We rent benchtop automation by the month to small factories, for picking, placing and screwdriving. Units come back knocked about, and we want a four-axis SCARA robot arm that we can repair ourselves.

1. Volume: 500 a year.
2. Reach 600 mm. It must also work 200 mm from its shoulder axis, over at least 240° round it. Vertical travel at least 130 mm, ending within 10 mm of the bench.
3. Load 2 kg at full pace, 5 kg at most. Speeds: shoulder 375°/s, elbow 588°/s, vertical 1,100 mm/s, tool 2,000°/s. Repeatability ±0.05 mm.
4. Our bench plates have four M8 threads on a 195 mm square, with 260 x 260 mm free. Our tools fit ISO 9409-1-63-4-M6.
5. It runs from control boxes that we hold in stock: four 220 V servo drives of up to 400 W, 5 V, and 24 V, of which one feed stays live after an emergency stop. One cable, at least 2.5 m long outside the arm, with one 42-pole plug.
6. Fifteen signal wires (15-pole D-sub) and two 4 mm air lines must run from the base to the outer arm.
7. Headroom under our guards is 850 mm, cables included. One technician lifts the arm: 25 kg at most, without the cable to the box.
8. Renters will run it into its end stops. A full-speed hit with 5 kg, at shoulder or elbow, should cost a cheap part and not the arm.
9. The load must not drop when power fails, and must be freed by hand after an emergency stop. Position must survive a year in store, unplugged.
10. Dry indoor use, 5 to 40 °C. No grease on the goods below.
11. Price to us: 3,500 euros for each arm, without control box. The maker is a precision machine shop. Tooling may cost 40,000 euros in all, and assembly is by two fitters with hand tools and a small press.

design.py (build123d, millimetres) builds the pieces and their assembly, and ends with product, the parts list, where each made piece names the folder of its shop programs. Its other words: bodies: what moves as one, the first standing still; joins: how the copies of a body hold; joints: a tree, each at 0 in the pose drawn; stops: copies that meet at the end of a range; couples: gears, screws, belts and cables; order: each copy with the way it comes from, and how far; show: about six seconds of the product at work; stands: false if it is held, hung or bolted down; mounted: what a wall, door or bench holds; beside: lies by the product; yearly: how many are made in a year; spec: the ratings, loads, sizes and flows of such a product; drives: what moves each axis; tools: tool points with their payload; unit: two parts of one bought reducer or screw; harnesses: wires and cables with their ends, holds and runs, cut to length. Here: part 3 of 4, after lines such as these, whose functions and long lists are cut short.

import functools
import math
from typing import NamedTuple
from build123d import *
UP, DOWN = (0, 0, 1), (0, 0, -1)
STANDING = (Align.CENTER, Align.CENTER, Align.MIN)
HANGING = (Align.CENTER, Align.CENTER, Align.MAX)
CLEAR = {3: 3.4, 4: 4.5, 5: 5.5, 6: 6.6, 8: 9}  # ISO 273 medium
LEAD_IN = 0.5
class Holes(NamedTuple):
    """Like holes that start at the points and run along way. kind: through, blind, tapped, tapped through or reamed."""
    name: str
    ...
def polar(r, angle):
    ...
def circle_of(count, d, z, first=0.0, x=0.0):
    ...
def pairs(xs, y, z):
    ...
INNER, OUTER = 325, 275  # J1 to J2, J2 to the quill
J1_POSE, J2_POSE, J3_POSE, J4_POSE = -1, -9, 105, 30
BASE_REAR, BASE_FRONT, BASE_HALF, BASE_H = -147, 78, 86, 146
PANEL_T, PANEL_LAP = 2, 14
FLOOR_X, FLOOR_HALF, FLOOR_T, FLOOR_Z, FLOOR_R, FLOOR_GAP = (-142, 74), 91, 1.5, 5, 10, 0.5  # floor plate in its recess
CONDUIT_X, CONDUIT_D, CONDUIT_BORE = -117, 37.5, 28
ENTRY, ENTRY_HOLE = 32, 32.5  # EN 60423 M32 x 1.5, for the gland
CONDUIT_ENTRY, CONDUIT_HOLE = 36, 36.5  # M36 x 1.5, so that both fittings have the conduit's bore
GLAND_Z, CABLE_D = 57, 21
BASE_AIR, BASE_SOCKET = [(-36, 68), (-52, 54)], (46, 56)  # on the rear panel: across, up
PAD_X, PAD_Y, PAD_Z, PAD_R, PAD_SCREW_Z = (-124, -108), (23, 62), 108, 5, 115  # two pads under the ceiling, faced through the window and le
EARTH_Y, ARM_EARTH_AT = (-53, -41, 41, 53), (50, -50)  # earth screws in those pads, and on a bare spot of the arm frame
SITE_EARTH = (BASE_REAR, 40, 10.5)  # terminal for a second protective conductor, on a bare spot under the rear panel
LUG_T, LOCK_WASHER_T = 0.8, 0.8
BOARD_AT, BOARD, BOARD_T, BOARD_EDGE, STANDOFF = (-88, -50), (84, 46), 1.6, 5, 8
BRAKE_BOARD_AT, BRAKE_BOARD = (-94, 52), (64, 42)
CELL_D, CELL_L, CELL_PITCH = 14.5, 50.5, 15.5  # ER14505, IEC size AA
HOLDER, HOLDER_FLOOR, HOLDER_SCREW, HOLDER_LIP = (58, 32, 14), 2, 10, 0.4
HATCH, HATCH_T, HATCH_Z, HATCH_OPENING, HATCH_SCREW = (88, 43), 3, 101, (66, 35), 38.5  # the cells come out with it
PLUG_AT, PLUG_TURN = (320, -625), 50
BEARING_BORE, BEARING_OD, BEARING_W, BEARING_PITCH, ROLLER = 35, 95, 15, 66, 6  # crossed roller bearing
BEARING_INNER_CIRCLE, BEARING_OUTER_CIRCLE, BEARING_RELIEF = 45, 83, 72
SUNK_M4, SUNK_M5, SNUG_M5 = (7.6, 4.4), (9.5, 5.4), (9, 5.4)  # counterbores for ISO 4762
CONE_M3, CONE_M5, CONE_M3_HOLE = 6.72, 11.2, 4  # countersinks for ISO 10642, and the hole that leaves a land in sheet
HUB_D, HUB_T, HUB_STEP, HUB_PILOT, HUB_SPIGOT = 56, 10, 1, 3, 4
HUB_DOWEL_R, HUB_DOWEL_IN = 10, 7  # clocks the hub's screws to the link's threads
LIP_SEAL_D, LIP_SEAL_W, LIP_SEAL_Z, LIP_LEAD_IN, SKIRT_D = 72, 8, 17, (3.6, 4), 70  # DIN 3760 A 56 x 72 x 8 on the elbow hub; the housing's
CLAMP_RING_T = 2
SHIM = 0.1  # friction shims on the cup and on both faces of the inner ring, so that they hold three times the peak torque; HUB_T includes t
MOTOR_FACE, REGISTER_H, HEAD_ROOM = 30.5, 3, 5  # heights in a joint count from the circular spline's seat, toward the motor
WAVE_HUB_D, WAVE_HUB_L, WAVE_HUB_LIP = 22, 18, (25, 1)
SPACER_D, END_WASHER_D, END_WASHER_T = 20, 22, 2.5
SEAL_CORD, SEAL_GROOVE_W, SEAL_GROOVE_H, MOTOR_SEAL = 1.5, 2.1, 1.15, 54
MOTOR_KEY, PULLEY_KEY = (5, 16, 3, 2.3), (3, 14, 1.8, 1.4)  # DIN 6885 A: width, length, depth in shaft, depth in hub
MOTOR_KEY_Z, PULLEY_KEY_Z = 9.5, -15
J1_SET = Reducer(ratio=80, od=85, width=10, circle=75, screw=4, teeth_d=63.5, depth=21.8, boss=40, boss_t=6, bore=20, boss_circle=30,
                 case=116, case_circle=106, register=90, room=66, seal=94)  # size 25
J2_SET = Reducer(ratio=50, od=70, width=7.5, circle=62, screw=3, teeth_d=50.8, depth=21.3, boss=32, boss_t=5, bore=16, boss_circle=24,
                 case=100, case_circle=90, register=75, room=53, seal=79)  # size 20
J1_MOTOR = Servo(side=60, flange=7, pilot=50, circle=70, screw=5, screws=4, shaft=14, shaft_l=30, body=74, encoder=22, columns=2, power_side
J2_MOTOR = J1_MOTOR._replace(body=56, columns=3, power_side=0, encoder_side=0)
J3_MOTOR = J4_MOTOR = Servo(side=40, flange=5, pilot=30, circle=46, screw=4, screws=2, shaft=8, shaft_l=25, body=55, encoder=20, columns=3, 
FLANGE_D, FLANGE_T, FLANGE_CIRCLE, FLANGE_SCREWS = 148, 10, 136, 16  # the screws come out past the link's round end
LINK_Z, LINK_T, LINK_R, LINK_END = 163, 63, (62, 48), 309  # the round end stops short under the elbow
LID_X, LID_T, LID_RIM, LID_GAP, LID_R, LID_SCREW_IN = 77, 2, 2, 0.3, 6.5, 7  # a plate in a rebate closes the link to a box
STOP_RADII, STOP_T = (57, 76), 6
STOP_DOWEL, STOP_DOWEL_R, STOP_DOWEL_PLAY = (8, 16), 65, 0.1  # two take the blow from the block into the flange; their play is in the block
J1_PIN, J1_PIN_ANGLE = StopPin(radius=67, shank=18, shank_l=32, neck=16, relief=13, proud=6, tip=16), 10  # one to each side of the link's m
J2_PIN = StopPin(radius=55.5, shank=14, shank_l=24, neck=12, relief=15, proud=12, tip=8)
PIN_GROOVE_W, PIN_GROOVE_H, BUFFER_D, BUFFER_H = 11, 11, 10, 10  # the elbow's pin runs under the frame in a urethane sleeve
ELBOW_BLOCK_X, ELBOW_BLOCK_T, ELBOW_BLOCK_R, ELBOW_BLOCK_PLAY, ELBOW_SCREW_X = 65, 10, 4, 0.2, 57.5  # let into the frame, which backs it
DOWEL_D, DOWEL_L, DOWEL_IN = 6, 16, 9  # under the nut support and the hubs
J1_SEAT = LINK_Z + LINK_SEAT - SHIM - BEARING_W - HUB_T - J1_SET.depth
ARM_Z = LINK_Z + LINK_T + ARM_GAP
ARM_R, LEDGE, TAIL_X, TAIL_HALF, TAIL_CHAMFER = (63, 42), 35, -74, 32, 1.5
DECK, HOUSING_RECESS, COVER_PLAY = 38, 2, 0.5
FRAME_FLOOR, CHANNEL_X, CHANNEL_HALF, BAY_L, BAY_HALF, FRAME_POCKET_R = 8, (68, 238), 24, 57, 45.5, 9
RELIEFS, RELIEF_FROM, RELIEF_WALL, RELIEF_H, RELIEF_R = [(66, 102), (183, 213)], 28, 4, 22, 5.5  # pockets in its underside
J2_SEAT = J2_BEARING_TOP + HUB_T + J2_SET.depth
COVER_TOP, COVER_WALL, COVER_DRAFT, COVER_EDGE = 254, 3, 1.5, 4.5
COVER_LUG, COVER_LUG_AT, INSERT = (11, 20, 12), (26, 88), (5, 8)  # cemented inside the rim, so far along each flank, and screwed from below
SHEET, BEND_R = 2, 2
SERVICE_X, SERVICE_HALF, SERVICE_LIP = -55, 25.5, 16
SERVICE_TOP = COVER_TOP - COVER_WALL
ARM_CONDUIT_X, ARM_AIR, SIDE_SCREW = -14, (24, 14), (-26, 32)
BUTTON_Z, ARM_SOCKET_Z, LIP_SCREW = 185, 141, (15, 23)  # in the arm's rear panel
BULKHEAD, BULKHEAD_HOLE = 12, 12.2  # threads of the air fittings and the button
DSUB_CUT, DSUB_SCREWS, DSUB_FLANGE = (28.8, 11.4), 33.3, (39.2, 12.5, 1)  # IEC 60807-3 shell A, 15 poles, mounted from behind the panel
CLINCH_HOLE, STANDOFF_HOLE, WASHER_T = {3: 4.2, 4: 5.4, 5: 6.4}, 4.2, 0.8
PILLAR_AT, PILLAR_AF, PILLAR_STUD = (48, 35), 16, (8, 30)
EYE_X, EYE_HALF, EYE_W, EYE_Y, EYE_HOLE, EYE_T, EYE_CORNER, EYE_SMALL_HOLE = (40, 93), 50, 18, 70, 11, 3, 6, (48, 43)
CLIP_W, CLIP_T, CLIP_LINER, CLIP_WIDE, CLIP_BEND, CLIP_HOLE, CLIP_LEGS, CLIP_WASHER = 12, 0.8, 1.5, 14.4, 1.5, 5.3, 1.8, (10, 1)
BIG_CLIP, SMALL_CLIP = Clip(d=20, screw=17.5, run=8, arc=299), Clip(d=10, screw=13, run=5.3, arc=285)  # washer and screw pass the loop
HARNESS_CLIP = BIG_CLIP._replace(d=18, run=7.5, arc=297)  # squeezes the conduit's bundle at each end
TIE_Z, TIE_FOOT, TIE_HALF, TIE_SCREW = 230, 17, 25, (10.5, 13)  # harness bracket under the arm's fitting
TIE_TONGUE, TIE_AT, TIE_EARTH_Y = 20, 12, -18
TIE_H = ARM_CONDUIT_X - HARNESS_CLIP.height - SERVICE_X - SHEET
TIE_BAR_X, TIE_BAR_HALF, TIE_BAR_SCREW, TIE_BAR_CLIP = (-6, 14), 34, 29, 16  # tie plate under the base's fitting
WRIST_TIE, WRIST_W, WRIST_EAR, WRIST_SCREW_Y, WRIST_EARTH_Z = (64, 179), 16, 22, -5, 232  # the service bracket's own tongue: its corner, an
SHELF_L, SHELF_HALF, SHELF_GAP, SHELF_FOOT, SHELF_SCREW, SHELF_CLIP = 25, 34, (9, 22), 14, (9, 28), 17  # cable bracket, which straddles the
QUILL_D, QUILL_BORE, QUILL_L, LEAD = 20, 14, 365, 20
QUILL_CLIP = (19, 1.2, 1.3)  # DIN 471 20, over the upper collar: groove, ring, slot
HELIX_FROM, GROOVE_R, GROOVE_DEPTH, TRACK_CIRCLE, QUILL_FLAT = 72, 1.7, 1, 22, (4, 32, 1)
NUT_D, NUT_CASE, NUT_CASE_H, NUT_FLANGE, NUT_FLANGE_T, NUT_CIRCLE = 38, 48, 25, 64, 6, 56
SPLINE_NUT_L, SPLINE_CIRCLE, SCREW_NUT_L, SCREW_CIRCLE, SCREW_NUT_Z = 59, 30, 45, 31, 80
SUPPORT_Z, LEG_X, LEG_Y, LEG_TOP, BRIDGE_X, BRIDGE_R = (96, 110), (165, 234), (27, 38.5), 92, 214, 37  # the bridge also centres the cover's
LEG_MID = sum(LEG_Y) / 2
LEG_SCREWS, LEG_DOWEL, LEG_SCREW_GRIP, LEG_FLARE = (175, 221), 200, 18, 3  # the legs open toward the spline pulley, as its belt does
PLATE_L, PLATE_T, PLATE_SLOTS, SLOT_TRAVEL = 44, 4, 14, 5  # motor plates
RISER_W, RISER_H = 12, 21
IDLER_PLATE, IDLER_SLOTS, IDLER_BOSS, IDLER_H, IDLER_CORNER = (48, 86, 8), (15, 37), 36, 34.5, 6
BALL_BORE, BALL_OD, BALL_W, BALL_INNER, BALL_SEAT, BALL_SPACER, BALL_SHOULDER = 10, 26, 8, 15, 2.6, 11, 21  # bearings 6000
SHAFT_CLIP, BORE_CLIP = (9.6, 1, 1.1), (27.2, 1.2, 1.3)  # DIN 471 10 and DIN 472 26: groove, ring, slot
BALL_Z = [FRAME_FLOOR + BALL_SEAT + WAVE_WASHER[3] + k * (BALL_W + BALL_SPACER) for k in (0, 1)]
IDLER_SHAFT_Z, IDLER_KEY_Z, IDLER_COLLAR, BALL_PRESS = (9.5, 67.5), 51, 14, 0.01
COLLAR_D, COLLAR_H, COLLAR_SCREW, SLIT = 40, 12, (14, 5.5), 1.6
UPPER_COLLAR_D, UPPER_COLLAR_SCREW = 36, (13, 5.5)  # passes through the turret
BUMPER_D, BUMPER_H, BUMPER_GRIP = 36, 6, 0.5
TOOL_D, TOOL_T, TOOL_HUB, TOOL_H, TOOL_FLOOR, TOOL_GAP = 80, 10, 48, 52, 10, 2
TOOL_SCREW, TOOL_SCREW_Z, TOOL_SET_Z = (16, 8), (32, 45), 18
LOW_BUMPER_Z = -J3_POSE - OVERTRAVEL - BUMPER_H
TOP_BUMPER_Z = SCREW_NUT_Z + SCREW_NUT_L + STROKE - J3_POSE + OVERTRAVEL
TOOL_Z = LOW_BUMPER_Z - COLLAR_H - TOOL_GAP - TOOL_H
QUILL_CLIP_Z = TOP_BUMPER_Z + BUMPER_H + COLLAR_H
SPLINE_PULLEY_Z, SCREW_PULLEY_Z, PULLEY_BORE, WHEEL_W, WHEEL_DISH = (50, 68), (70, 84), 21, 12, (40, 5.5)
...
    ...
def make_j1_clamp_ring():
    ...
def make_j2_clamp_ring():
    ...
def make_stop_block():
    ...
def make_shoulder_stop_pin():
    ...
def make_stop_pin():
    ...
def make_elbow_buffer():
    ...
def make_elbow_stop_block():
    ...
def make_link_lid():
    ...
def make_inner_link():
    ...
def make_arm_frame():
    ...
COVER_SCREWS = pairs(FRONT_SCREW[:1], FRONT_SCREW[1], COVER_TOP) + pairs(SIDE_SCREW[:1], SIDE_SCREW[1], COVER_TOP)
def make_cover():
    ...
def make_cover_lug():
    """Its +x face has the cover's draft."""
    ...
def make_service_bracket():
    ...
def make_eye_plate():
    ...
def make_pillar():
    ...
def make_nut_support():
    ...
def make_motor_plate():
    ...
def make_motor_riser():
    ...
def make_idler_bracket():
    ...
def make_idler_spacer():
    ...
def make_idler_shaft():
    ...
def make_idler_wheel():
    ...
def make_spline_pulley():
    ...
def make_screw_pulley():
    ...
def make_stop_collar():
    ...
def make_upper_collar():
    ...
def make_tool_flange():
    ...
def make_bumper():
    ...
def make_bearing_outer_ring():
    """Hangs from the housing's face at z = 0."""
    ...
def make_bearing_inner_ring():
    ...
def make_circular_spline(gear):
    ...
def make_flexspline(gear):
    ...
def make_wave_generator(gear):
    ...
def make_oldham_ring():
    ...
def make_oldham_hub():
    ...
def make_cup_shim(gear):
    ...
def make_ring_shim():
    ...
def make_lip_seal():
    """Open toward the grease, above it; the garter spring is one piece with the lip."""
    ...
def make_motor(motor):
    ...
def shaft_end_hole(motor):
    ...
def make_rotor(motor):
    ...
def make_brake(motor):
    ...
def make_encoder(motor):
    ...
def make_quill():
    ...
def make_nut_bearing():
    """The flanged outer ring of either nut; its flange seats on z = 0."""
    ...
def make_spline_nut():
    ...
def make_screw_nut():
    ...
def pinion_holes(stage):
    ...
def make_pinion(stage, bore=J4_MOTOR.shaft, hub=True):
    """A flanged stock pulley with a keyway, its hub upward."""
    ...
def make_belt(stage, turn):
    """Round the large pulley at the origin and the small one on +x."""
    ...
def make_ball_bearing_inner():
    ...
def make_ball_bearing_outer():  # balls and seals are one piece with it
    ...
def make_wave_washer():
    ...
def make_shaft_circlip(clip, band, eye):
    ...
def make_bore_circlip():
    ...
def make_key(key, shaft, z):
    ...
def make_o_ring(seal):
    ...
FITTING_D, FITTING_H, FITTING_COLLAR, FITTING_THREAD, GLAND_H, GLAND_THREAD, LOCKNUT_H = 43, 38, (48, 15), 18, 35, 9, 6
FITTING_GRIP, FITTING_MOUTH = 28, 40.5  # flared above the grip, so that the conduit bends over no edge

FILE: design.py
def make_conduit_fitting():
    neck, (collar, collar_h) = FITTING_D - 1, FITTING_COLLAR  # its swivelling sleeve is one piece with its body
    profile = [(CONDUIT_BORE, -FITTING_THREAD, 1), (CONDUIT_ENTRY, -FITTING_THREAD, 0.7), (CONDUIT_ENTRY, 0), (collar, 0, 0.5), (collar, collar_h, 1), (FITTING_D, collar_h),
               (FITTING_D, FITTING_GRIP, 0.3), (neck, FITTING_GRIP), (neck, FITTING_H, 0.3), (FITTING_MOUTH, FITTING_H), (CONDUIT_D, FITTING_GRIP), (CONDUIT_D, 12), (CONDUIT_BORE, 8)]
    with BuildPart() as fitting:
        revolve(section(profile), Axis.Z)
        with Locations(*pairs((0,), FITTING_D / 2, 20)):  # release windows of the locking ring
            Box(10, 2.6, 5, mode=Mode.SUBTRACT)
        with BuildSketch(Plane.XY.offset(2)):  # grip ribs on the collar
            for first in (-60, 120):
                with PolarLocations(collar / 2, 7, first, 140):
                    Circle(0.8)
        extrude(amount=collar_h - 4)
    return fitting.part


def make_clip_band(clip):
    """Closed, on z = 0; the bundle runs along y, and the screw stands on +x."""
    r, bend, upper, end = clip.height - CLIP_T / 2, CLIP_BEND + CLIP_T / 2, CLIP_LEGS - CLIP_T / 2, clip.screw + CLIP_W / 2
    fall = math.degrees(math.asin((clip.height - upper - bend) / (r + bend)))
    knee = polar(r + bend, fall)[0]
    with BuildPart() as band:
        with BuildLine(Plane.XZ) as path:
            Line((end, CLIP_T / 2), (0, CLIP_T / 2))
            CenterArc((0, clip.height), r, -90, -270 - fall)
            CenterArc((knee, upper + bend), bend, 180 - fall, 90 + fall)
            Line((knee, upper), (end, upper))
        with BuildSketch(Plane((end, 0, CLIP_T / 2), x_dir=(0, 1, 0), z_dir=(-1, 0, 0))):
            Rectangle(CLIP_W, CLIP_T)
        sweep(path=path.line)
        with Locations((clip.screw, 0)):
            Hole(CLIP_HOLE / 2, 2 * CLIP_LEGS)
        fillet(band.edges().filter_by(Axis.Z).group_by(Axis.X)[-1], 0.4 * CLIP_W)
    return band.part


def make_clip_liner(clip):
    with BuildPart() as liner:
        with BuildSketch(Plane.YZ) as channel:  # grips the band's edges
            with Locations((0, CLIP_LINER / 2)):
                Rectangle(CLIP_WIDE, 2 * CLIP_T + CLIP_LINER)
            with Locations((0, CLIP_T / 2)):
                Rectangle(CLIP_W + 0.1, CLIP_T + 0.1, mode=Mode.SUBTRACT)
            with Locations((0, -0.5)):
                Rectangle(CLIP_W - 4, 1.2, mode=Mode.SUBTRACT)
        extrude(amount=clip.run)
        revolve(channel.sketch, Axis((0, 0, clip.height), (0, 1, 0)), clip.arc)
        split(bisect_by=Plane.XY)
    return liner.part


def make_gland():
    with BuildPart() as gland:
        revolve(section([(0, -GLAND_THREAD), (ENTRY, -GLAND_THREAD, 0.7), (ENTRY, 0), (38, 0), (38, GLAND_H), (0, GLAND_H)]), Axis.Z)
        fillet(gland.edges().sort_by(Axis.Z)[-1], 7)
        extrude(hexagon(41), 7)
        extrude(hexagon(41, 10), 14)
        Hole(CABLE_D / 2)
    return gland.part


def make_nut(d, across, height):
    with BuildPart() as nut:
        extrude(hexagon(across), height)
        Hole(d / 2)
    return nut.part


AIR_TUBE, AIR_OUT, AIR_IN, AIR_GRIP = 4, 15, 15, 12


def make_air_fitting():
    with BuildPart() as fitting:
        revolve(section([(0, -AIR_IN), (9, -AIR_IN), (9, 3 - AIR_IN), (BULKHEAD, 3 - AIR_IN, LEAD_IN), (BULKHEAD, AIR_OUT - 3, LEAD_IN), (7, AIR_OUT - 3), (7, AIR_OUT - 1.5),
                         (11, AIR_OUT - 1.5), (11, AIR_OUT), (0, AIR_OUT)]), Axis.Z)
        extrude(hexagon(14), 4)
        Hole(AIR_TUBE / 2)
    return fitting.part


def make_air_plug():
    return turned([(0, -AIR_GRIP), (AIR_TUBE, -AIR_GRIP, LEAD_IN), (AIR_TUBE, 0), (8, 0), (8, 10), (11, 10), (11, 16, 1), (0, 16)])


BUTTON_DEPTH, BUTTON_TRAVEL = 20, 1.5


def make_button_body():
    with BuildPart() as body:
        revolve(section([(0, -BUTTON_DEPTH), (11, -BUTTON_DEPTH), (11, -12), (BULKHEAD, -12), (BULKHEAD, 0), (14, 0), (14, 1.5, 0.8), (9.2, 1.5), (9.2, -1 - BUTTON_TRAVEL),
                         (0, -1 - BUTTON_TRAVEL)]), Axis.Z)
        with Locations((0, 0, -BUTTON_DEPTH)):  # socket for JST PH 3; the third pin takes the screen to its metal body
            Box(8.2, 4.9, 5, align=STANDING, mode=Mode.SUBTRACT)
    return body.part


def make_button():
    return turned([(0, -1), (9, -1), (9, 1.8, 0.25), (0, 1.8)])


DSUB_PINS = [((k - 3.5) * 2.74, 1.42) for k in range(8)] + [((k - 3) * 2.74, -1.42) for k in range(7)]
DSUB_NOSE, DSUB_REAR, DSUB_BUSH, JACK_THREAD = 6, (27.5, 10.7, 8), 4, 6
DSUB_HOLES = [Holes("jack screws", circle_of(2, DSUB_SCREWS, 0), DOWN, 3, DSUB_BUSH, "tapped through")]


def make_user_socket():
    """Its flange bears on the panel's inner face, at z = 0."""
    with BuildPart() as shell:
        for *size, depth in (DSUB_FLANGE, DSUB_REAR):
            with BuildSketch():
                RectangleRounded(*size, 1)
            extrude(amount=-depth)
        with BuildSketch() as dee:
            Trapezoid(25.2, 7.9, 80, rotation=180)
            fillet(dee.vertices(), 2.4)
        extrude(amount=DSUB_NOSE)
        with Locations(*circle_of(2, DSUB_SCREWS, 0)):
            Cylinder(2.5, DSUB_BUSH, align=HANGING)
        with Locations(*[(x, y, DSUB_NOSE) for x, y in DSUB_PINS]):
            Hole(0.55, 5)
        drill(*DSUB_HOLES)
    return shell.part


def make_jack_screw():
    with BuildPart() as screw:
        extrude(hexagon(4.75), DSUB_NOSE - SHEET)
        Cylinder(1.5, JACK_THREAD, align=HANGING)
        with Locations((0, 0, DSUB_NOSE - SHEET)):
            Hole(1.4, 3.2)
    return screw.part


PLUG, PLUG_NECK, PLUG_SEAM = (73, 43, 75), 28, 40


def make_robot_plug():
    """A heavy-duty hood; the cable leaves it at the origin, toward -z."""
    with BuildPart() as hood:
        with BuildSketch(Plane.XY.offset(PLUG_NECK)):
            RectangleRounded(*PLUG[:2], 5)
        extrude(amount=PLUG[2])
        fillet(hood.edges().group_by(Axis.Z)[0], 4)
        revolve(section([(0, 0), (38, 0, 2), (38, 19, 0.5), (35, 19), (35, 21), (40, 21, 0.5), (40, 25, 0.5), (34, 25), (34, PLUG_NECK), (0, PLUG_NECK)]), Axis.Z)  # gland nut and collar
        with BuildSketch(Plane.XY.offset(PLUG_NECK + PLUG_SEAM)):  # seam between hood and latch frame
            RectangleRounded(PLUG[0] + 2, PLUG[1] + 2, 6)
            RectangleRounded(PLUG[0] - 2, PLUG[1] - 2, 4, mode=Mode.SUBTRACT)
        extrude(amount=1.5, mode=Mode.SUBTRACT)
        for side in (-1, 1):  # heads of the hood's screws
            with BuildSketch(Plane.XZ.offset(side * PLUG[1] / 2)):
                with Locations((0, PLUG_NECK + PLUG[2] / 2)), GridLocations(48, 52, 2, 2):
                    Circle(3)
                    Rectangle(6, 1, mode=Mode.SUBTRACT)
            extrude(amount=side * 1.5)
        Cylinder(CABLE_D / 2, 2, align=STANDING, mode=Mode.SUBTRACT)
        with Locations((0, 0, PLUG_NECK + PLUG[2])):
            Box(PLUG[0] - 14, PLUG[1] - 10, 10, align=STANDING)
            with Locations((0, 0, 10)):
                with GridLocations(7, 5, 7, 6):
                    Hole(1.2, 8)
        with BuildSketch(Plane.YZ.offset(PLUG[0] / 2)):  # button of the latch
            with Locations((0, PLUG_NECK + PLUG[2] - 16)):
                RectangleRounded(16, 14, 1)
        extrude(amount=3)
    return hood.part


def make_cell():
    end = CELL_L / 2
    return turned([(0, -end), (CELL_D, -end, 0.6), (CELL_D, end - 1, 0.6), (5, end - 1), (5, end), (0, end)])


def make_cell_holder():
    """The cells lie along x; contact studs and springs are one piece with the tray."""
    room = HOLDER[0] - 3
    with BuildPart() as tray:
        extrude(oblong((-HOLDER[0] / 2, HOLDER[0] / 2), HOLDER[1] / 2, radius=1), HOLDER[2])
        with Locations(*pairs((0,), CELL_PITCH / 2, HOLDER_FLOOR + CELL_D / 2)):  # the walls spring over each cell
            Box(room, CELL_D, CELL_D / 2, align=HANGING, mode=Mode.SUBTRACT)
            Cylinder(CELL_D / 2, room, rotation=(0, 90, 0), mode=Mode.SUBTRACT)
            Box(room, CELL_D - 2 * HOLDER_LIP, HOLDER[2], align=STANDING, mode=Mode.SUBTRACT)
        with Locations((0, 0, HOLDER[2])):  # room for fingers
            Box(HOLDER[0] / 2, HOLDER[1], HOLDER[2], mode=Mode.SUBTRACT)
            Box(HOLDER[0] / 2, CELL_PITCH, HOLDER[2] - HOLDER_FLOOR, align=HANGING, mode=Mode.SUBTRACT)
        with Locations(*pairs((-(room + CELL_L) / 4, (room + CELL_L) / 4), CELL_PITCH / 2, HOLDER_FLOOR + CELL_D / 2)):
            Cylinder(3, (room - CELL_L) / 2, rotation=(0, 90, 0))
        drill(Holes("screws", [(x, y, HOLDER_FLOOR) for x, y in HOLDER_SCREWS], DOWN, CLEAR[3], HOLDER_FLOOR, countersink=CONE_M3))
    return tray.part


@functools.cache
def make_screw(name):
    """By standard and size, as "ISO4762 M4x12"."""
    kind, size = name.split(" M")
    d, length = map(int, size.split("x"))
    tip = [(0, -length), (d, -length, 0.12 * d)]
    head, key = {3: (5.5, 2.5), 4: (7, 3), 5: (8.5, 4), 8: (13, 6)}[d]
    top = {"ISO4762": d, "ISO7380": 0.55 * d}.get(kind, 0)
    with BuildPart() as screw:
        if kind == "ISO4762":
            revolve(section([*tip, (d, 0), (head, 0), (head, top, 0.1 * d), (0, top)]), Axis.Z)
        elif kind == "ISO7380":
            revolve(section([*tip, (d, 0), (1.9 * d, 0), (1.9 * d, top), (0, top)]), Axis.Z)
            fillet(screw.edges().sort_by(Axis.Z)[-1], 0.47 * d)
        elif kind == "ISO10642":
            revolve(section([*tip, (d, -0.62 * d), (2.24 * d, 0), (0, 0)]), Axis.Z)
        else:
            revolve(section([*tip, (d, 0), (0, 0)]), Axis.Z)
        if kind != "ROD":
            extrude(hexagon({"ISO4762": key, "ISO4026": d / 2}.get(kind, d / 2 + 0.5), top), 0.45 * d, DOWN, mode=Mode.SUBTRACT)
    return screw.part


def make_washer(bore, d=9, thickness=WASHER_T):
    return turned(ring_profile(bore, d, thickness, 0))


def make_insert():
    return turned([(4, -INSERT[1]), (INSERT[0], -INSERT[1]), (INSERT[0], 0), (4, 0)])

def make_lock_washer():
    with BuildPart() as washer:
        with BuildSketch():
            Circle(4)
            Circle(4.3 / 2, mode=Mode.SUBTRACT)
            with PolarLocations(4, 11):  # its twisted teeth are flat
                Rectangle(2, 0.5, mode=Mode.SUBTRACT)
        extrude(amount=LOCK_WASHER_T)
    return washer.part


def make_pin(d, length):
    return turned([(0, 0), (d, 0, 0.6), (d, length, 0.6), (0, length)])


def make_clinch_nut(d, body, height):
    return turned([(d, -0.9), (CLINCH_HOLE[d], -0.9), (CLINCH_HOLE[d], 0), (body, 0), (body, height), (d, height)])


def make_standoff():
    return turned(ring_profile(3, STANDOFF_HOLE, STANDOFF, 0))


# ================================================================ places
FLIP = Rot(180, 0, 0)
LINK = Rot(0, 0, J1_POSE) * Pos(0, 0, LINK_Z)
ARM = Rot(0, 0, J1_POSE) * Pos(INNER, 0, ARM_Z) * Rot(0, 0, J2_POSE)
J1_CASE, J1_OUT = Pos(0, 0, J1_SEAT) * FLIP, Rot(0, 0, J1_POSE) * Pos(0, 0, J1_SEAT) * FLIP
J2_CASE, J2_OUT = ARM * Pos(0, 0, J2_SEAT), ARM * Rot(0, 0, -J2_POSE) * Pos(0, 0, J2_SEAT)
J1_BEARING, J2_BEARING = Pos(0, 0, -J1_SET.depth - HUB_T), Pos(0, 0, -J2_SET.depth - HUB_T)
NOSE = ARM * Pos(OUTER, 0, 0)
QUILL = NOSE * Rot(0, 0, J4_POSE)
TOOL = QUILL * Pos(0, 0, TOOL_Z)
COLLARS = [QUILL * Pos(0, 0, z) for z in (LOW_BUMPER_Z - COLLAR_H, TOP_BUMPER_Z + BUMPER_H)]
IDLER_CASE = ARM * Pos(IDLER_X, 0, 0)
IDLER = IDLER_CASE * Rot(0, 0, IDLER_TURN)
J3_PLATE, J4_PLATE = ARM * Pos(J3_MOTOR_X, 0, LEG_TOP), ARM * Pos(J4_MOTOR_X, 0, DECK + RISER_H)
M1, M2 = J1_CASE * Pos(0, 0, MOTOR_FACE) * Rot(0, 0, 180), J2_CASE * Pos(0, 0, MOTOR_FACE) * Rot(0, 0, 90)
M3, M4 = (plate * Pos(0, 0, PLATE_T) * Rot(0, 0, 180) for plate in (J3_PLATE, J4_PLATE))
J3_SHAFT, J4_SHAFT = M3 * Rot(0, 0, J3_BELT.small_turn(0)), M4 * Rot(0, 0, J4_FIRST.small_turn(IDLER_TURN))
J3_PINION = J3_SHAFT * Pos(0, 0, J3_BELT.foot - LEG_TOP - PLATE_T)
J4_PINION = J4_SHAFT * Pos(0, 0, J4_FIRST.foot - DECK - RISER_H - PLATE_T)
IDLER_PINION = IDLER * Pos(0, 0, J4_SECOND.foot)
PANEL = REAR_FACE.location * Pos(0, 0, PANEL_T)  # outer faces of the two rear panels
ARM_PANEL = ARM * Plane((SERVICE_X, 0, 0), x_dir=(0, -1, 0), z_dir=(-1, 0, 0)).location
GLAND, BUTTON = PANEL * Pos(0, GLAND_Z), ARM_PANEL * Pos(0, BUTTON_Z)
FITTINGS = [Pos(CONDUIT_X, 0, BASE_H), ARM * Pos(ARM_CONDUIT_X, 0, SERVICE_TOP)]
AIR = [PANEL * Pos(*p) * Rot(0, 0, 30) for p in BASE_AIR] + [ARM * Pos(*p) for p in pairs(ARM_AIR[:1], ARM_AIR[1], SERVICE_TOP)]
USER_SOCKETS = [place * Rot(0, 0, 90) for place in (PANEL * Pos(*BASE_SOCKET, -PANEL_T), ARM_PANEL * Pos(0, ARM_SOCKET_Z, -SHEET))]
BASE_TIE = Plane((PAD_X[0] - SHEET, 0, PAD_SCREW_Z), x_dir=DOWN, z_dir=(1, 0, 0)).location
ARM_TIE = ARM * Plane((SERVICE_X + SHEET, 0, TIE_Z), x_dir=DOWN, z_dir=(1, 0, 0)).location
SHELF = Pos(BASE_REAR, 0, GLAND_Z - BIG_CLIP.height)
CLIPS = {  # size, body, place
    "base clip": (HARNESS_CLIP, "base", BASE_TIE * Pos(sum(TIE_BAR_X) / 2, TIE_BAR_CLIP - HARNESS_CLIP.screw, SHEET) * Rot(0, 0, 90)),
    "arm clip": (HARNESS_CLIP, "outer arm", ARM_TIE * Pos(TIE_AT, 0, TIE_H) * Rot(0, 0, 90)),
    "cable clip": (BIG_CLIP, "base", SHELF * Pos(SHELF_CLIP, 0, 0) * Rot(0, 0, -90)),
    "wrist clip": (SMALL_CLIP, "outer arm", ARM * Pos(WRIST_TIE[0] + TIE_AT, WRIST_SCREW_Y - SMALL_CLIP.screw, WRIST_TIE[1] + SHEET / 2) * Rot(0, 0, 90))}
BRACKET_EARTHS = [(SERVICE_X + SHEET + TIE_H, TIE_EARTH_Y, TIE_Z - TIE_AT), (WRIST_TIE[0] + SHEET / 2, 0, WRIST_EARTH_Z)]  # on the harness bracket and the service bracket
CELL_TRAY = PANEL * Pos(0, HATCH_Z) * FLIP  # the hatch's inner face
CELLS = [CELL_TRAY * Pos(*p) * Rot(0, 90, 0) for p in pairs((0,), CELL_PITCH / 2, HOLDER_FLOOR + CELL_D / 2)]
HUB_DOWELS = [out * Pos(HUB_DOWEL_R, 0, HUB_END - gear.depth - SHIM - 1 - DOWEL_IN) for out, gear in ((J1_OUT, J1_SET), (J2_OUT, J2_SET))]
ROBOT_PLUG = Plane((*PLUG_AT, PLUG[0] / 2), x_dir=UP, z_dir=polar(1, PLUG_TURN)).location


def screws(frame, points, way=DOWN):
    """Screws whose heads bear at these points of the frame, and whose shanks point that way."""
    return [frame * Plane(p, z_dir=-Vector(way)).location for p in points]


def drive_screws(axis, gear, case, out, body, sizes):
    """The screws of a strain wave drive, whose housing is on that body."""
    cup, spline, adapter = sizes
    return {
        f"{axis} bearing": ("Cap screw M4x20", body, screws(case, circle_of(8, BEARING_OUTER_CIRCLE, SUNK_M4[1] - gear.depth - HUB_T - BEARING_W), UP)),
        f"{axis} hub": ("Cap screw M4x30", "inner link", screws(out, circle_of(8, BEARING_INNER_CIRCLE, -gear.depth - HUB_STEP - SUNK_M4[1]))),
        f"{axis} cup": (f"Cap screw {cup}", "inner link", screws(out, circle_of(8, gear.boss_circle, gear.boss_t + CLAMP_RING_T - gear.depth, 22.5))),
        f"{axis} spline": (f"Cap screw {spline}", body, screws(case, circle_of(12, gear.circle, gear.width))),
        f"{axis} adapter": (f"Cap screw {adapter}", body, screws(case, circle_of(8, gear.case_circle, MOTOR_FACE, 22.5))),
        f"{axis} motor": ("Cap screw M5x16", body, screws(case, circle_of(4, J1_MOTOR.circle, MOTOR_FACE + J1_MOTOR.flange, 45))),
        f"{axis} shaft": ("Cap screw M5x12", f"{axis} rotor", screws(case, [(0, 0, -END_WASHER_T)], UP))}


def slot_screws(job, size, frame, half_x, half_y, z):
    return {f"{job} washers": ("Washer M4", "outer arm", screws(frame, pairs((-half_x, half_x), half_y, z))),
            job: (f"Cap screw {size}", "outer arm", screws(frame, pairs((-half_x, half_x), half_y, z + WASHER_T)))}


def pinion_screws(axis, frame, stage):
    """A set screw takes up the key's play, and a washer on the shaft's end keeps the pulley from dropping."""
    return {f"{axis} pinion": ("Set screw M4x5", f"{axis} rotor", screws(frame, pinion_holes(stage)[0].at, (0, -1, 0))),
            f"{axis} shaft washer": ("Large washer M3", f"{axis} rotor", screws(frame, [(0, 0, 0)], UP)),
            f"{axis} shaft": ("Cap screw M3x8", f"{axis} rotor", screws(frame, [(0, 0, -WASHER_T)], UP))}


def clip_screws(job):
    """A P-clip's screw and washer, and the clinch nut behind its sheet."""
    clip, body, frame = CLIPS[job]
    seat = frame * Pos(clip.screw, 0, CLIP_LEGS)
    return {f"{job} nut": ("Clinch nut M5", body, [frame * Pos(clip.screw, 0, -SHEET) * FLIP]), f"{job} washer": ("Washer M5", body, [seat]),
            job: ("Button screw M5x8", body, [seat * Pos(0, 0, CLIP_WASHER[1])])}


def earth_screws(job, body, seats):
    """Each holds one ring terminal under a toothed washer."""
    return {f"{job} washers": ("Lock washer M4", body, [seat * Pos(0, 0, LUG_T) for seat in seats]),
            job: ("Cap screw M4x10", body, [seat * Pos(0, 0, LUG_T + LOCK_WASHER_T) for seat in seats])}


# Cap screws are class 12.9. All screws but those of covers, earth leads and board go in with medium threadlocker, which also seals the threads that open into a reducer.
# Flange sealant closes the faces of both roller bearings and the heads of the hub screws.
FASTENERS = {  # job: piece, body, places
    **drive_screws("J1", J1_SET, J1_CASE, J1_OUT, "base", ("M4x14", "M4x20", "M4x25")),
    **drive_screws("J2", J2_SET, J2_CASE, J2_OUT, "outer arm", ("M3x12", "M3x16", "M4x50")),
    "flange": ("Cap screw M5x14", "base", screws(Pos(0, 0, BASE_H + FLANGE_T - SNUG_M5[1]), SUNK_SCREWS)),
    "stop block": ("Countersunk screw M5x25", "base", screws(Pos(0, 0, BASE_H + FLANGE_T + STOP_T), STOP_SCREWS)),
    "elbow block": ("Countersunk screw M5x25", "outer arm", screws(ARM, [(ELBOW_SCREW_X, 0, PIN_GROOVE_H - ELBOW_BLOCK_T)], UP)),
    "link lid": ("Button screw M4x10", "inner link", screws(LINK * Pos(0, 0, -LID_T), LID_SCREWS, UP)),
    "rear panel": ("Button screw M4x10", "base", screws(PANEL, PANEL_SCREWS)),
    "floor": ("Button screw M4x8", "base", screws(Pos(0, 0, -FLOOR_T), FLOOR_SCREWS, UP)),
    "hatch": ("Button screw M3x6", "base", screws(PANEL * Pos(0, 0, HATCH_T - PANEL_T), PANEL_HOLES[0].at)),
    "cell holder": ("Countersunk screw M3x5", "base", screws(CELL_TRAY * Pos(0, 0, HOLDER_FLOOR), HOLDER_SCREWS)),
    "tie plate": ("Button screw M4x10", "base", screws(Pos(-SHEET, 0, 0), TIE_BAR_SCREWS, (1, 0, 0))),
    **earth_screws("base earth", "base", screws(Pos(), EARTH_SCREWS, (1, 0, 0))),
    "site earth lock": ("Lock washer M4", "base", screws(Pos(), [SITE_EARTH], (1, 0, 0))),
    "site earth washer": ("Washer M4", "base", screws(Pos(-LOCK_WASHER_T, 0, 0), [SITE_EARTH], (1, 0, 0))),
    "site earth": ("Cap screw M4x10", "base", screws(Pos(-LOCK_WASHER_T - WASHER_T, 0, 0), [SITE_EARTH], (1, 0, 0))),
    **{job: fastener for clip in CLIPS for job, fastener in clip_screws(clip).items()},
    "cable bracket": ("Button screw M3x6", "base", screws(PANEL, SHELF_SCREWS)),
    "cable bracket nuts": ("Clinch nut M3", "base", screws(PANEL * Pos(0, 0, -PANEL_T - SHEET), SHELF_SCREWS, UP)),
    "standoffs": ("Standoff M3x8", "base", screws(Pos(0, 0, FLOOR_Z - FLOOR_T), STANDOFFS)),
    "board": ("Button screw M3x6", "base", screws(Pos(0, 0, FLOOR_Z - FLOOR_T + STANDOFF + BOARD_T), STANDOFFS)),
    "base socket": ("Jack screw", "base", screws(USER_SOCKETS[0], circle_of(2, DSUB_SCREWS, PANEL_T))),
    "arm socket": ("Jack screw", "outer arm", screws(USER_SOCKETS[1], circle_of(2, DSUB_SCREWS, SHEET))),
    **earth_screws("arm earth", "outer arm", screws(ARM, [(*ARM_EARTH_AT, DECK)])),
    **earth_screws("bracket earth", "outer arm", screws(ARM, BRACKET_EARTHS, (-1, 0, 0))),
    "harness earth nut": ("Clinch nut M4", "outer arm", screws(ARM * Pos(-SHEET, 0, 0), BRACKET_EARTHS[:1], (1, 0, 0))),
    "service earth nut": ("Clinch nut M4", "outer arm", screws(ARM * Pos(-SHEET, 0, 0), BRACKET_EARTHS[1:], (1, 0, 0))),
    "spline nut": ("Cap screw M4x16", "outer arm", screws(NOSE, circle_of(6, NUT_CIRCLE, DECK + NUT_FLANGE_T, 30))),
    "screw nut": ("Cap screw M4x16", "outer arm", screws(NOSE, circle_of(6, NUT_CIRCLE, SUPPORT_Z[0] - NUT_FLANGE_T, 30), UP)),
    "spline pulley": ("Cap screw M4x12", "spline nut", screws(QUILL, circle_of(4, SPLINE_CIRCLE, SPLINE_PULLEY_Z[1] - SUNK_M4[1]))),
    "screw pulley": ("Cap screw M4x12", "screw nut", screws(NOSE, circle_of(4, SCREW_CIRCLE, SCREW_PULLEY_Z[0] + SUNK_M4[1]), UP)),
    "support": ("Cap screw M5x30", "outer arm", screws(ARM, pairs(LEG_SCREWS, LEG_MID, DECK - LEG_SCREW_GRIP), UP)),
    **slot_screws("idler", "M4x16", IDLER_CASE, *IDLER_SLOTS, FRAME_FLOOR + IDLER_PLATE[2]),
    **slot_screws("J3 plate", "M4x16", J3_PLATE, PLATE_SLOTS, LEG_MID, PLATE_T),
    **slot_screws("J4 plate", "M4x35", J4_PLATE, PLATE_SLOTS, LEG_MID, PLATE_T),
    "J3 motor": ("Cap screw M4x10", "outer arm", screws(M3, circle_of(2, J3_MOTOR.circle, J3_MOTOR.flange, 45))),
    "J4 motor": ("Cap screw M4x10", "outer arm", screws(M4, circle_of(2, J4_MOTOR.circle, J4_MOTOR.flange, 45))),
    **pinion_screws("J3", J3_PINION, J3_BELT),
    **pinion_screws("J4", J4_PINION, J4_FIRST),
    "idler shaft": ("Cap screw M5x12", "idler", screws(IDLER_PINION, [(0, 0, J4_SECOND.height + END_WASHER_T)])),
    "lower collar": ("Cap screw M4x16", "quill", screws(COLLARS[0], [(*COLLAR_SCREW, COLLAR_H / 2)], (0, -1, 0))),
    "upper collar": ("Cap screw M3x12", "quill", screws(COLLARS[1], [(*UPPER_COLLAR_SCREW, COLLAR_H / 2)], (0, -1, 0))),
    "tool clamp": ("Cap screw M5x20", "quill", screws(TOOL, [(*TOOL_SCREW, z) for z in TOOL_SCREW_Z], (0, -1, 0))),
    "tool flat": ("Set screw M5x12", "quill", screws(TOOL, [(QUILL_FLAT[2] - QUILL_D / 2 - 12, 0, TOOL_SET_Z)], (1, 0, 0))),
    "pillars": ("Stud M8x30", "outer arm", screws(ARM, pairs(PILLAR_AT[:1], PILLAR_AT[1], DECK + PILLAR_STUD[1] / 2))),
    "service lip": ("Button screw M4x10", "outer arm", screws(ARM, pairs((TAIL_X - SHEET,), *LIP_SCREW), (1, 0, 0))),
    "service top": ("Countersunk screw M3x10", "outer arm", screws(ARM, SERVICE_HOLES[0].at)),
    "service nuts": ("Clinch nut M4", "outer arm", screws(ARM * Pos(0, 0, -COVER_WALL - SHEET), COVER_SCREWS, UP)),
    "harness bracket": ("Countersunk screw M3x10", "outer arm", screws(ARM, SERVICE_HOLES[1].at, (1, 0, 0))),
    "harness bracket nuts": ("Clinch nut M3", "outer arm", screws(ARM_TIE, pairs((-TIE_SCREW[0],), TIE_SCREW[1], SHEET))),
    "cover front": ("Cap screw M4x12", "outer arm", screws(ARM * Pos(0, 0, EYE_T), COVER_SCREWS[:2])),
    "cover inserts": ("Insert M4x8", "outer arm", screws(ARM * Pos(0, 0, DECK), LUG_SCREWS, UP)),
    "cover rim": ("Cap screw M4x25", "outer arm", screws(ARM * Pos(0, 0, RELIEF_H), LUG_SCREWS, UP)),
    "cover nose": ("Button screw M4x10", "outer arm", [ARM * NOSE_SCREW.location]),
    "cover rear": ("Button screw M4x8", "outer arm", screws(ARM, COVER_SCREWS[2:]))}
STANDARDS = {"Cap screw": "ISO4762", "Button screw": "ISO7380", "Countersunk screw": "ISO10642", "Set screw": "ISO4026", "Washer": "ISO7089",
             "Stud": "ROD", "Clinch nut": "CLINCH", "Standoff": "STANDOFF", "Insert": "INSERT"}


def standard(piece):
    kind, size = piece.rsplit(" ", 1)
    return f"{STANDARDS[kind]} {size}"


def fitted(piece, shape=None):
    """Every copy of a fastener, in its place."""
    shape = shape or make_screw(standard(piece))
    return [place * shape for name, _, places in FASTENERS.values() if name == piece for place in places]


def copies(job):
    """The names of the fasteners that do this job."""
    piece, _, places = FASTENERS[job]
    before = sum(len(p) for name, _, p in list(FASTENERS.values())[:list(FASTENERS).index(job)] if name == piece)
    return [f"{piece}-{before + k + 1}" for k in range(len(places))]


def belt_place(frame, stage):
    return frame * Pos(0, 0, stage.z - stage.width / 2) * Rot(0, 0, 180)


if __name__ == "__main__":
    outer_ring, inner_ring, nut_bearing, motor_key = make_bearing_outer_ring(), make_bearing_inner_ring(), make_nut_bearing(), make_key(MOTOR_KEY, J1_MOTOR.shaft, MOTOR_KEY_Z)
    j2_seal, dowel, oldham_ring, oldham_hub = make_o_ring(J2_SET.seal), make_pin(DOWEL_D, DOWEL_L), make_oldham_ring(), make_oldham_hub()
    pulley_key = make_key(PULLEY_KEY, J4_MOTOR.shaft, PULLEY_KEY_Z)
    assembly = Compound(children=[
        Location() * make_base(),  # Base-1
        REAR_FACE.location * make_rear_panel(),  # Rear panel-1
        Pos(0, 0, FLOOR_Z - FLOOR_T) * make_floor_plate(),  # Floor plate-1
        Pos(*BOARD_AT, FLOOR_Z - FLOOR_T + STANDOFF) * make_battery_board(),  # Battery board-1
        Pos(*BRAKE_BOARD_AT, FLOOR_Z - FLOOR_T + STANDOFF) * make_brake_board(),  # Brake board-1
        CELL_TRAY * Pos(0, 0, -HATCH_T) * make_battery_hatch(),  # Battery hatch-1
        CELL_TRAY * make_cell_holder(),  # Battery holder-1
        *[place * make_cell() for place in CELLS],  # Encoder battery
        BASE_TIE * make_tie_plate(),  # Tie plate-1
        ARM_TIE * make_harness_bracket(),  # Harness bracket-1
        SHELF * make_cable_bracket(),  # Cable bracket-1
        *[place * make_clip_band(clip) for clip, _, place in CLIPS.values() if clip == HARNESS_CLIP],  # Harness P-clip band
        *[place * make_clip_liner(clip) for clip, _, place in CLIPS.values() if clip == HARNESS_CLIP],  # Harness P-clip liner
        CLIPS["cable clip"][2] * make_clip_band(BIG_CLIP),  # P-clip band-1
        CLIPS["cable clip"][2] * make_clip_liner(BIG_CLIP),  # P-clip liner-1
        CLIPS["wrist clip"][2] * make_clip_band(SMALL_CLIP),  # Small P-clip band-1
        CLIPS["wrist clip"][2] * make_clip_liner(SMALL_CLIP),  # Small P-clip liner-1
        GLAND * make_gland(),  # Cable gland-1
        ROBOT_PLUG * make_robot_plug(),  # Robot plug-1
        *[place * make_conduit_fitting() for place in FITTINGS],  # Conduit fitting
        GLAND * Pos(0, 0, -PANEL_T) * FLIP * make_nut(ENTRY, 36, LOCKNUT_H),  # Locknut M32-1
        FITTINGS[1] * Pos(0, 0, -SHEET) * FLIP * make_nut(CONDUIT_ENTRY, 46, LOCKNUT_H),  # Locknut M36-1
        *[place * make_air_fitting() for place in AIR],  # Air fitting
        *[place * Pos(0, 0, -SHEET) * FLIP * make_nut(BULKHEAD, 14, 3) for place in AIR],  # Air fitting nut
        *[place * Pos(0, 0, AIR_OUT) * make_air_plug() for place in AIR],  # Air plug
        *[place * make_user_socket() for place in USER_SOCKETS],  # User socket
        J1_CASE * make_j1_housing(),  # J1 housing-1
        Pos(0, 0, BASE_H + FLANGE_T) * make_stop_block(),  # Stop block-1
        *[Pos(x, y, BASE_H) * make_pin(*STOP_DOWEL) for x, y in STOP_DOWELS],  # Stop dowel
        J1_CASE * J1_BEARING * outer_ring,  # Roller bearing outer ring-1
        J1_OUT * J1_BEARING * inner_ring,  # Roller bearing inner ring-1
        J1_OUT * Pos(0, 0, -J1_SET.depth) * make_j1_hub(),  # J1 hub-1
        J1_OUT * Pos(0, 0, -J1_SET.depth - SHIM) * make_cup_shim(J1_SET),  # J1 cup shim-1
        J1_OUT * make_flexspline(J1_SET),  # J1 flexspline-1
        J1_OUT * Pos(0, 0, J1_SET.boss_t - J1_SET.depth) * make_j1_clamp_ring(),  # J1 clamp ring-1
        J1_CASE * make_circular_spline(J1_SET),  # J1 circular spline-1
        J1_CASE * make_wave_generator(J1_SET),  # J1 wave generator-1
        J1_CASE * oldham_ring,  # J1 Oldham ring-1
        J1_CASE * oldham_hub,  # J1 Oldham hub-1
        J1_CASE * Pos(0, 0, J1_SET.width + REGISTER_H - SEAL_GROOVE_H / 2) * make_o_ring(J1_SET.seal),  # J1 O-ring-1
        J1_CASE * make_j1_adapter(),  # J1 adapter-1
        M1 * make_motor(J1_MOTOR),  # J1 motor-1
        M1 * make_encoder(J1_MOTOR),  # J1 encoder-1
        J1_CASE * Pos(0, 0, MOTOR_FACE) * make_rotor(J1_MOTOR),  # J1 rotor-1
        *[ring * Pos(0, 0, z) * make_ring_shim() for ring in (J1_OUT * J1_BEARING, J2_OUT * J2_BEARING) for z in (0, -BEARING_W - SHIM)],  # Ring shim
        *[case * Pos(0, 0, MOTOR_FACE - SEAL_GROOVE_H / 2) * make_o_ring(MOTOR_SEAL) for case in (J1_CASE, J2_CASE)],  # Motor O-ring
        *[case * motor_key for case in (J1_CASE, J2_CASE)],  # Motor key
        *[case * Pos(0, 0, WAVE_HUB_L) * make_shaft_spacer() for case in (J1_CASE, J2_CASE)],  # Shaft spacer
        *[place * Pos(0, 0, z) * make_end_washer() for place, z in ((J1_CASE, -END_WASHER_T), (J2_CASE, -END_WASHER_T), (IDLER_PINION, J4_SECOND.height))],  # End washer
        LINK * make_inner_link(),  # Inner link-1
        LINK * make_link_lid(),  # Link lid-1
        *[LINK * Pos(x, y, J1_PIN.sunk) * FLIP * make_shoulder_stop_pin() for x, y in J1_PINS],  # Shoulder stop pin
        LINK * Pos(INNER - J2_PIN.radius, 0, LINK_T - J2_PIN.sunk) * make_stop_pin(),  # Stop pin-1
        LINK * Pos(INNER - J2_PIN.radius, 0, LINK_T + J2_PIN.proud - BUFFER_H) * make_elbow_buffer(),  # Elbow buffer-1
        ARM * make_arm_frame(),  # Arm frame-1
        ARM * Pos(0, 0, PIN_GROOVE_H - ELBOW_BLOCK_T) * make_elbow_stop_block(),  # Elbow stop block-1
        ARM * Pos(0, 0, LIP_SEAL_Z) * make_lip_seal(),  # J2 shaft seal-1
        J2_CASE * J2_BEARING * outer_ring,  # Roller bearing outer ring-2
        J2_OUT * J2_BEARING * inner_ring,  # Roller bearing inner ring-2
        J2_OUT * Pos(0, 0, -J2_SET.depth) * make_j2_hub(),  # J2 hub-1
        J2_OUT * Pos(0, 0, -J2_SET.depth - SHIM) * make_cup_shim(J2_SET),  # J2 cup shim-1
        J2_OUT * make_flexspline(J2_SET),  # J2 flexspline-1
        J2_OUT * Pos(0, 0, J2_SET.boss_t - J2_SET.depth) * make_j2_clamp_ring(),  # J2 clamp ring-1
        J2_CASE * make_j2_housing(),  # J2 housing-1
        J2_CASE * make_circular_spline(J2_SET),  # J2 circular spline-1
        J2_CASE * make_wave_generator(J2_SET),  # J2 wave generator-1
        J2_CASE * oldham_ring,  # J2 Oldham ring-1
        J2_CASE * oldham_hub,  # J2 Oldham hub-1
        J2_CASE * Pos(0, 0, J2_HOUSING_FOOT + SEAL_GROOVE_H / 2) * j2_seal,  # J2 O-ring-1
        J2_CASE * Pos(0, 0, J2_SET.width + REGISTER_H - SEAL_GROOVE_H / 2) * j2_seal,  # J2 O-ring-2
        J2_CASE * make_j2_adapter(),  # J2 adapter-1
        M2 * make_motor(J2_MOTOR),  # J2 motor-1
        M2 * make_encoder(J2_MOTOR),  # J2 encoder-1
        J2_CASE * Pos(0, 0, MOTOR_FACE) * make_rotor(J2_MOTOR),  # J2 rotor-1
        NOSE * Pos(0, 0, DECK) * nut_bearing,  # Spline nut bearing-1
        QUILL * make_spline_nut(),  # Spline nut-1
        QUILL * make_spline_pulley(),  # Spline pulley-1
        IDLER_CASE * Pos(0, 0, FRAME_FLOOR) * make_idler_bracket(),  # Idler bracket-1
        *[IDLER_CASE * Pos(0, 0, z) * make_ball_bearing_outer() for z in BALL_Z],  # Idler bearing outer ring
        *[IDLER * Pos(0, 0, z) * make_ball_bearing_inner() for z in BALL_Z],  # Idler bearing inner ring
        IDLER * Pos(0, 0, BALL_Z[0] + BALL_W) * make_idler_spacer(),  # Idler spacer-1
        IDLER_CASE * Pos(0, 0, FRAME_FLOOR + BALL_SEAT) * make_wave_washer(),  # Wave washer-1
        IDLER_CASE * Pos(0, 0, BALL_Z[1] + BALL_W) * make_bore_circlip(),  # Bore circlip-1
        IDLER * Pos(0, 0, BALL_Z[0] - SHAFT_CLIP[1]) * make_shaft_circlip(SHAFT_CLIP, 1.7, 1.5),  # Shaft circlip-1
        IDLER * make_idler_shaft(),  # Idler shaft-1
        *[shaft * pulley_key for shaft in (J3_SHAFT, J4_SHAFT, IDLER * Pos((BALL_BORE - J4_MOTOR.shaft) / 2, 0, IDLER_KEY_Z - PULLEY_KEY_Z))],  # Pulley key
        IDLER * make_idler_wheel(),  # Idler wheel-1
        IDLER_PINION * make_pinion(J4_SECOND, BALL_BORE, hub=False),  # Idler pulley-1
        *[ARM * Pos(*p) * make_motor_riser() for p in pairs((J4_MOTOR_X,), LEG_MID, DECK)],  # Motor riser
        *[place * make_motor_plate() for place in (J3_PLATE, J4_PLATE)],  # Motor plate

        M4 * make_motor(J4_MOTOR),  # J4 motor-1
        M4 * make_brake(J4_MOTOR),  # J4 brake-1
        M4 * make_encoder(J4_MOTOR),  # J4 encoder-1
        J4_SHAFT * make_rotor(J4_MOTOR),  # J4 rotor-1
        J4_PINION * make_pinion(J4_FIRST),  # J4 motor pulley-1
        belt_place(IDLER_CASE, J4_FIRST) * make_belt(J4_FIRST, IDLER_TURN),  # J4 first belt-1
        belt_place(NOSE, J4_SECOND) * make_belt(J4_SECOND, J4_POSE),  # J4 second belt-1
        ARM * make_nut_support(),  # Nut support-1
        *[place * dowel for place in (*[ARM * Pos(*p) for p in pairs((LEG_DOWEL,), LEG_MID, DECK - DOWEL_IN)], *HUB_DOWELS)],  # Dowel
        NOSE * Pos(0, 0, SUPPORT_Z[0]) * FLIP * nut_bearing,  # Screw nut bearing-1
        NOSE * make_screw_nut(),  # Screw nut-1
        NOSE * make_screw_pulley(),  # Screw pulley-1
        M3 * make_motor(J3_MOTOR),  # J3 motor-1
        M3 * make_brake(J3_MOTOR),  # J3 brake-1
        M3 * make_encoder(J3_MOTOR),  # J3 encoder-1
        J3_SHAFT * make_rotor(J3_MOTOR),  # J3 rotor-1
        J3_PINION * make_pinion(J3_BELT),  # J3 motor pulley-1
        belt_place(NOSE, J3_BELT) * make_belt(J3_BELT, 0),  # J3 belt-1
        TOOL * Pos(0, 0, TOOL_FLOOR) * make_quill(),  # Quill-1
        COLLARS[0] * make_stop_collar(),  # Stop collar-1
        COLLARS[1] * make_upper_collar(),  # Upper collar-1
        QUILL * Pos(0, 0, QUILL_CLIP_Z) * make_shaft_circlip(QUILL_CLIP, 2.6, 2.1),  # Quill circlip-1
        *[QUILL * Pos(0, 0, z) * make_bumper() for z in (LOW_BUMPER_Z, TOP_BUMPER_Z)],  # Bumper
        TOOL * make_tool_flange(),  # Tool flange-1
        *[ARM * Pos(*p) * make_pillar() for p in pairs(PILLAR_AT[:1], PILLAR_AT[1], DECK)],  # Pillar
        ARM * make_service_bracket(),  # Service bracket-1
        BUTTON * make_button_body(),  # Brake button body-1
        BUTTON * make_button(),  # Brake button-1
        BUTTON * Pos(0, 0, -SHEET) * FLIP * make_nut(BULKHEAD, 14, 3),  # Brake button nut-1
        ARM * make_cover(),  # Cover-1
        *[ARM * lug * make_cover_lug() for lug in COVER_LUGS],  # Cover lug
        ARM * Pos(0, 0, COVER_TOP) * make_eye_plate(),  # Eye plate-1
        *fitted("Cap screw M3x8"),  # Cap screw M3x8
        *fitted("Cap screw M3x12"),  # Cap screw M3x12
        *fitted("Cap screw M3x16"),  # Cap screw M3x16
        *fitted("Cap screw M4x10"),  # Cap screw M4x10
        *fitted("Cap screw M4x12"),  # Cap screw M4x12
        *fitted("Cap screw M4x14"),  # Cap screw M4x14
        *fitted("Cap screw M4x16"),  # Cap screw M4x16
        *fitted("Cap screw M4x20"),  # Cap screw M4x20
        *fitted("Cap screw M4x25"),  # Cap screw M4x25
        *fitted("Cap screw M4x30"),  # Cap screw M4x30
        *fitted("Cap screw M4x35"),  # Cap screw M4x35
        *fitted("Cap screw M4x50"),  # Cap screw M4x50
        *fitted("Cap screw M5x12"),  # Cap screw M5x12
        *fitted("Cap screw M5x14"),  # Cap screw M5x14
        *fitted("Cap screw M5x16"),  # Cap screw M5x16
        *fitted("Cap screw M5x20"),  # Cap screw M5x20
        *fitted("Cap screw M5x30"),  # Cap screw M5x30
        *fitted("Button screw M3x6"),  # Button screw M3x6
        *fitted("Button screw M4x8"),  # Button screw M4x8
        *fitted("Button screw M4x10"),  # Button screw M4x10
        *fitted("Button screw M5x8"),  # Button screw M5x8
        *fitted("Countersunk screw M3x5"),  # Countersunk screw M3x5
        *fitted("Countersunk screw M3x10"),  # Countersunk screw M3x10
        *fitted("Countersunk screw M5x25"),  # Countersunk screw M5x25
        *fitted("Set screw M4x5"),  # Set screw M4x5
        *fitted("Stud M8x30"),  # Stud M8x30
        *fitted("Set screw M5x12"),  # Set screw M5x12
        *fitted("Washer M4", make_washer(4.3)),  # Washer M4
        *fitted("Washer M5", make_washer(CLIP_HOLE, *CLIP_WASHER)),  # Washer M5
        *fitted("Large washer M3", make_washer(3.2)),  # Large washer M3
        *fitted("Lock washer M4", make_lock_washer()),  # Lock washer M4
        *fitted("Clinch nut M3", make_clinch_nut(3, 6.3, 1.5)),  # Clinch nut M3
        *fitted("Clinch nut M4", make_clinch_nut(4, 7.9, 2)),  # Clinch nut M4
        *fitted("Clinch nut M5", make_clinch_nut(5, 8.7, 2)),  # Clinch nut M5
        *fitted("Insert M4x8", make_insert()),  # Insert M4x8
        *fitted("Standoff M3x8", make_standoff()),  # Standoff M3x8
        *fitted("Jack screw", make_jack_screw()),  # Jack screw
    ])


# ================================================================ pieces
ALUMINIUM, CAST, STEEL, FREE_CUTTING, MILD, STAINLESS = "aluminium 6061-T6", "aluminium A356", "steel C45", "free-cutting steel 11SMnPb30", "mild steel S235", "stainless steel 304"
MADE = {  # material, finish, holes
    "Base": (CAST, "#d9dad4 paint", BASE_HOLES),
    "Rear panel": (STAINLESS, "stainless steel", PANEL_HOLES),
    "Floor plate": ("aluminium 5052-H32", "aluminium", []),
    "Harness bracket": ("galvanised steel DX51D", "zinc steel", []),
    "Battery board": ("FR4", "green plastic", []),
    "J1 housing": (ALUMINIUM, "aluminium", J1_HOUSING_HOLES),
    "J2 housing": (ALUMINIUM, "aluminium", J2_HOUSING_HOLES),
    "J1 adapter": (ALUMINIUM, "aluminium", adapter_holes(J1_SET)),
    "J2 adapter": (ALUMINIUM, "aluminium", adapter_holes(J2_SET)),
    "J1 hub": (STEEL, "blackened steel", hub_holes(J1_SET)),
    "J2 hub": (STEEL, "blackened steel", hub_holes(J2_SET)),
    "J1 clamp ring": (STEEL, "blackened steel", []),
    "J2 clamp ring": (STEEL, "blackened steel", []),
    "Shaft spacer": (FREE_CUTTING, "blackened steel", []),
    "End washer": (STEEL, "blackened steel", []),
    "Stop block": (STEEL, "blackened steel", []),
    "Inner link": (ALUMINIUM, "aluminium", LINK_HOLES),
    "Arm frame": (ALUMINIUM, "aluminium", FRAME_HOLES),
    "Nut support": (ALUMINIUM, "aluminium", SUPPORT_HOLES),
    "Motor plate": (MILD, "zinc steel", PLATE_HOLES),
    "Motor riser": (ALUMINIUM, "aluminium", []),
    "Idler bracket": (ALUMINIUM, "aluminium", []),
    "Idler spacer": (FREE_CUTTING, "blackened steel", []),
    "Idler shaft": (STEEL, "blackened steel", []),
    "Idler wheel": (ALUMINIUM, "aluminium", []),
    "Spline pulley": (ALUMINIUM, "aluminium", []),
    "Screw pulley": (ALUMINIUM, "aluminium", []),
    "Stop collar": (FREE_CUTTING, "nickel", COLLAR_HOLES),
    "Upper collar": (FREE_CUTTING, "nickel", UPPER_COLLAR_HOLES),
    "Bumper": ("rubber NBR", "#d8d6cc rubber", []),
    "Tool flange": (ALUMINIUM, "aluminium", TOOL_HOLES),
    "Pillar": (ALUMINIUM, "aluminium", PILLAR_HOLES),
    "Service bracket": (MILD, "zinc steel", []),
    "Cover": ("ABS", "#f1f0ea plastic", []),
    "Eye plate": (MILD, "zinc steel", []),
    "Link lid": ("aluminium 5052-H32", "aluminium", []),
    "Battery hatch": (STAINLESS, "stainless steel", HATCH_HOLES),
    "Tie plate": ("galvanised steel DX51D", "zinc steel", []),
    "Cable bracket": ("galvanised steel DX51D", "zinc steel", []),
    "Brake board": ("FR4", "green plastic", []),
    "Cover lug": ("ABS", "#f1f0ea plastic", []),
    "Shoulder stop pin": ("structural steel S355", "blackened steel", J1_PIN_HOLES),
    "Stop pin": ("structural steel S355", "blackened steel", []),
    "Elbow stop block": (MILD, "blackened steel", []),
    "Elbow buffer": ("TPU", "black rubber", [])}


def unit(name, parts):
    """The parts of one bought unit: material, finish, grams and, if any, threads and whether it springs."""
    return {part: {"bought": name, **dict(zip(("material", "finish", "grams", "threads", "flexible"), facts))} for part, facts in parts.items()}


def thread(male, d, pitch, start, end):
    return [{"male": male, "d": d, "pitch": pitch, "from": [0, 0, start], "to": [0, 0, end]}]


def servo(axis, motor, rating, case, rotor, encoder, brake=0):
    parts = {f"{axis} motor": ("aluminium", "black paint", case), f"{axis} rotor": ("steel", "bright steel", rotor, threads(shaft_end_hole(motor))),
             f"{axis} encoder": ("PBT", "#8a1f1a plastic", encoder)}
    if brake:
        parts[f"{axis} brake"] = ("steel", "dark grey paint", brake)
    return unit(f"AC servo motor 220 V {rating}, 17-bit absolute encoder" + ", spring-applied brake 24 V 0.32 N m" * bool(brake), parts)


def strain_wave(axis, rating, spline, cup, cam):
    return unit(f"strain wave reducer, cup component set {rating}, Oldham hub with bore 14", {
        f"{axis} circular spline": ("cast iron", "grey steel", spline), f"{axis} flexspline": ("alloy steel", "bright steel", cup),
        f"{axis} wave generator": ("bearing steel", "bright steel", cam), f"{axis} Oldham ring": ("steel", "grey steel", 13), f"{axis} Oldham hub": ("steel", "bright steel", 42)})


def shim(name, bore, d, grams):
    return unit(f"diamond-coated friction shim {bore} x {d} x {SHIM}, eight holes, friction 0.5", {name: ("spring steel", "nickel", grams)})


def p_clip(name, clip, band, liner, legs=""):
    return unit(f"P-clip {clip.d} mm, band {CLIP_W} wide, rubber-lined steel, M5{legs}",
                {f"{name} band": ("zinc steel", "zinc steel", band), f"{name} liner": ("rubber", "black rubber", liner, [], True)})


def belt_and_pinion(belt, pinion, stage, grams, bore=J4_MOTOR.shaft, hub=True):
    pitch = stage.form.pitch
    return {belt: {"bought": f"timing belt HTD {pitch}M, {stage.width} wide, endless, {stage.teeth * pitch} long, {stage.teeth} teeth", "material": "rubber",
                   "finish": "black rubber", "grams": round(0.0007 * pitch ** 2 * stage.teeth * stage.width, 1), "flexible": True},
            **unit(f"timing pulley HTD {pitch}M, {stage.small} teeth, {stage.width} mm belt, bore {bore} with keyway",
                   {pinion: ("aluminium 6061", "aluminium", grams, threads(pinion_holes(stage)) if hub else [])})}


PIECES = {
    **{name: {"folder": name.lower().replace(" ", "_"), "material": material, "finish": finish, "threads": threads(holes)} for name, (material, finish, holes) in MADE.items()},
    **servo("J1", J1_MOTOR, "400 W, 1.27 N m, 2.8 A, flange 60 with shaft seal, 5000 rpm", 820, 300, 60),
    **servo("J2", J2_MOTOR, "200 W, 0.64 N m, 1.6 A, flange 60 with shaft seal, 5000 rpm", 560, 210, 60),
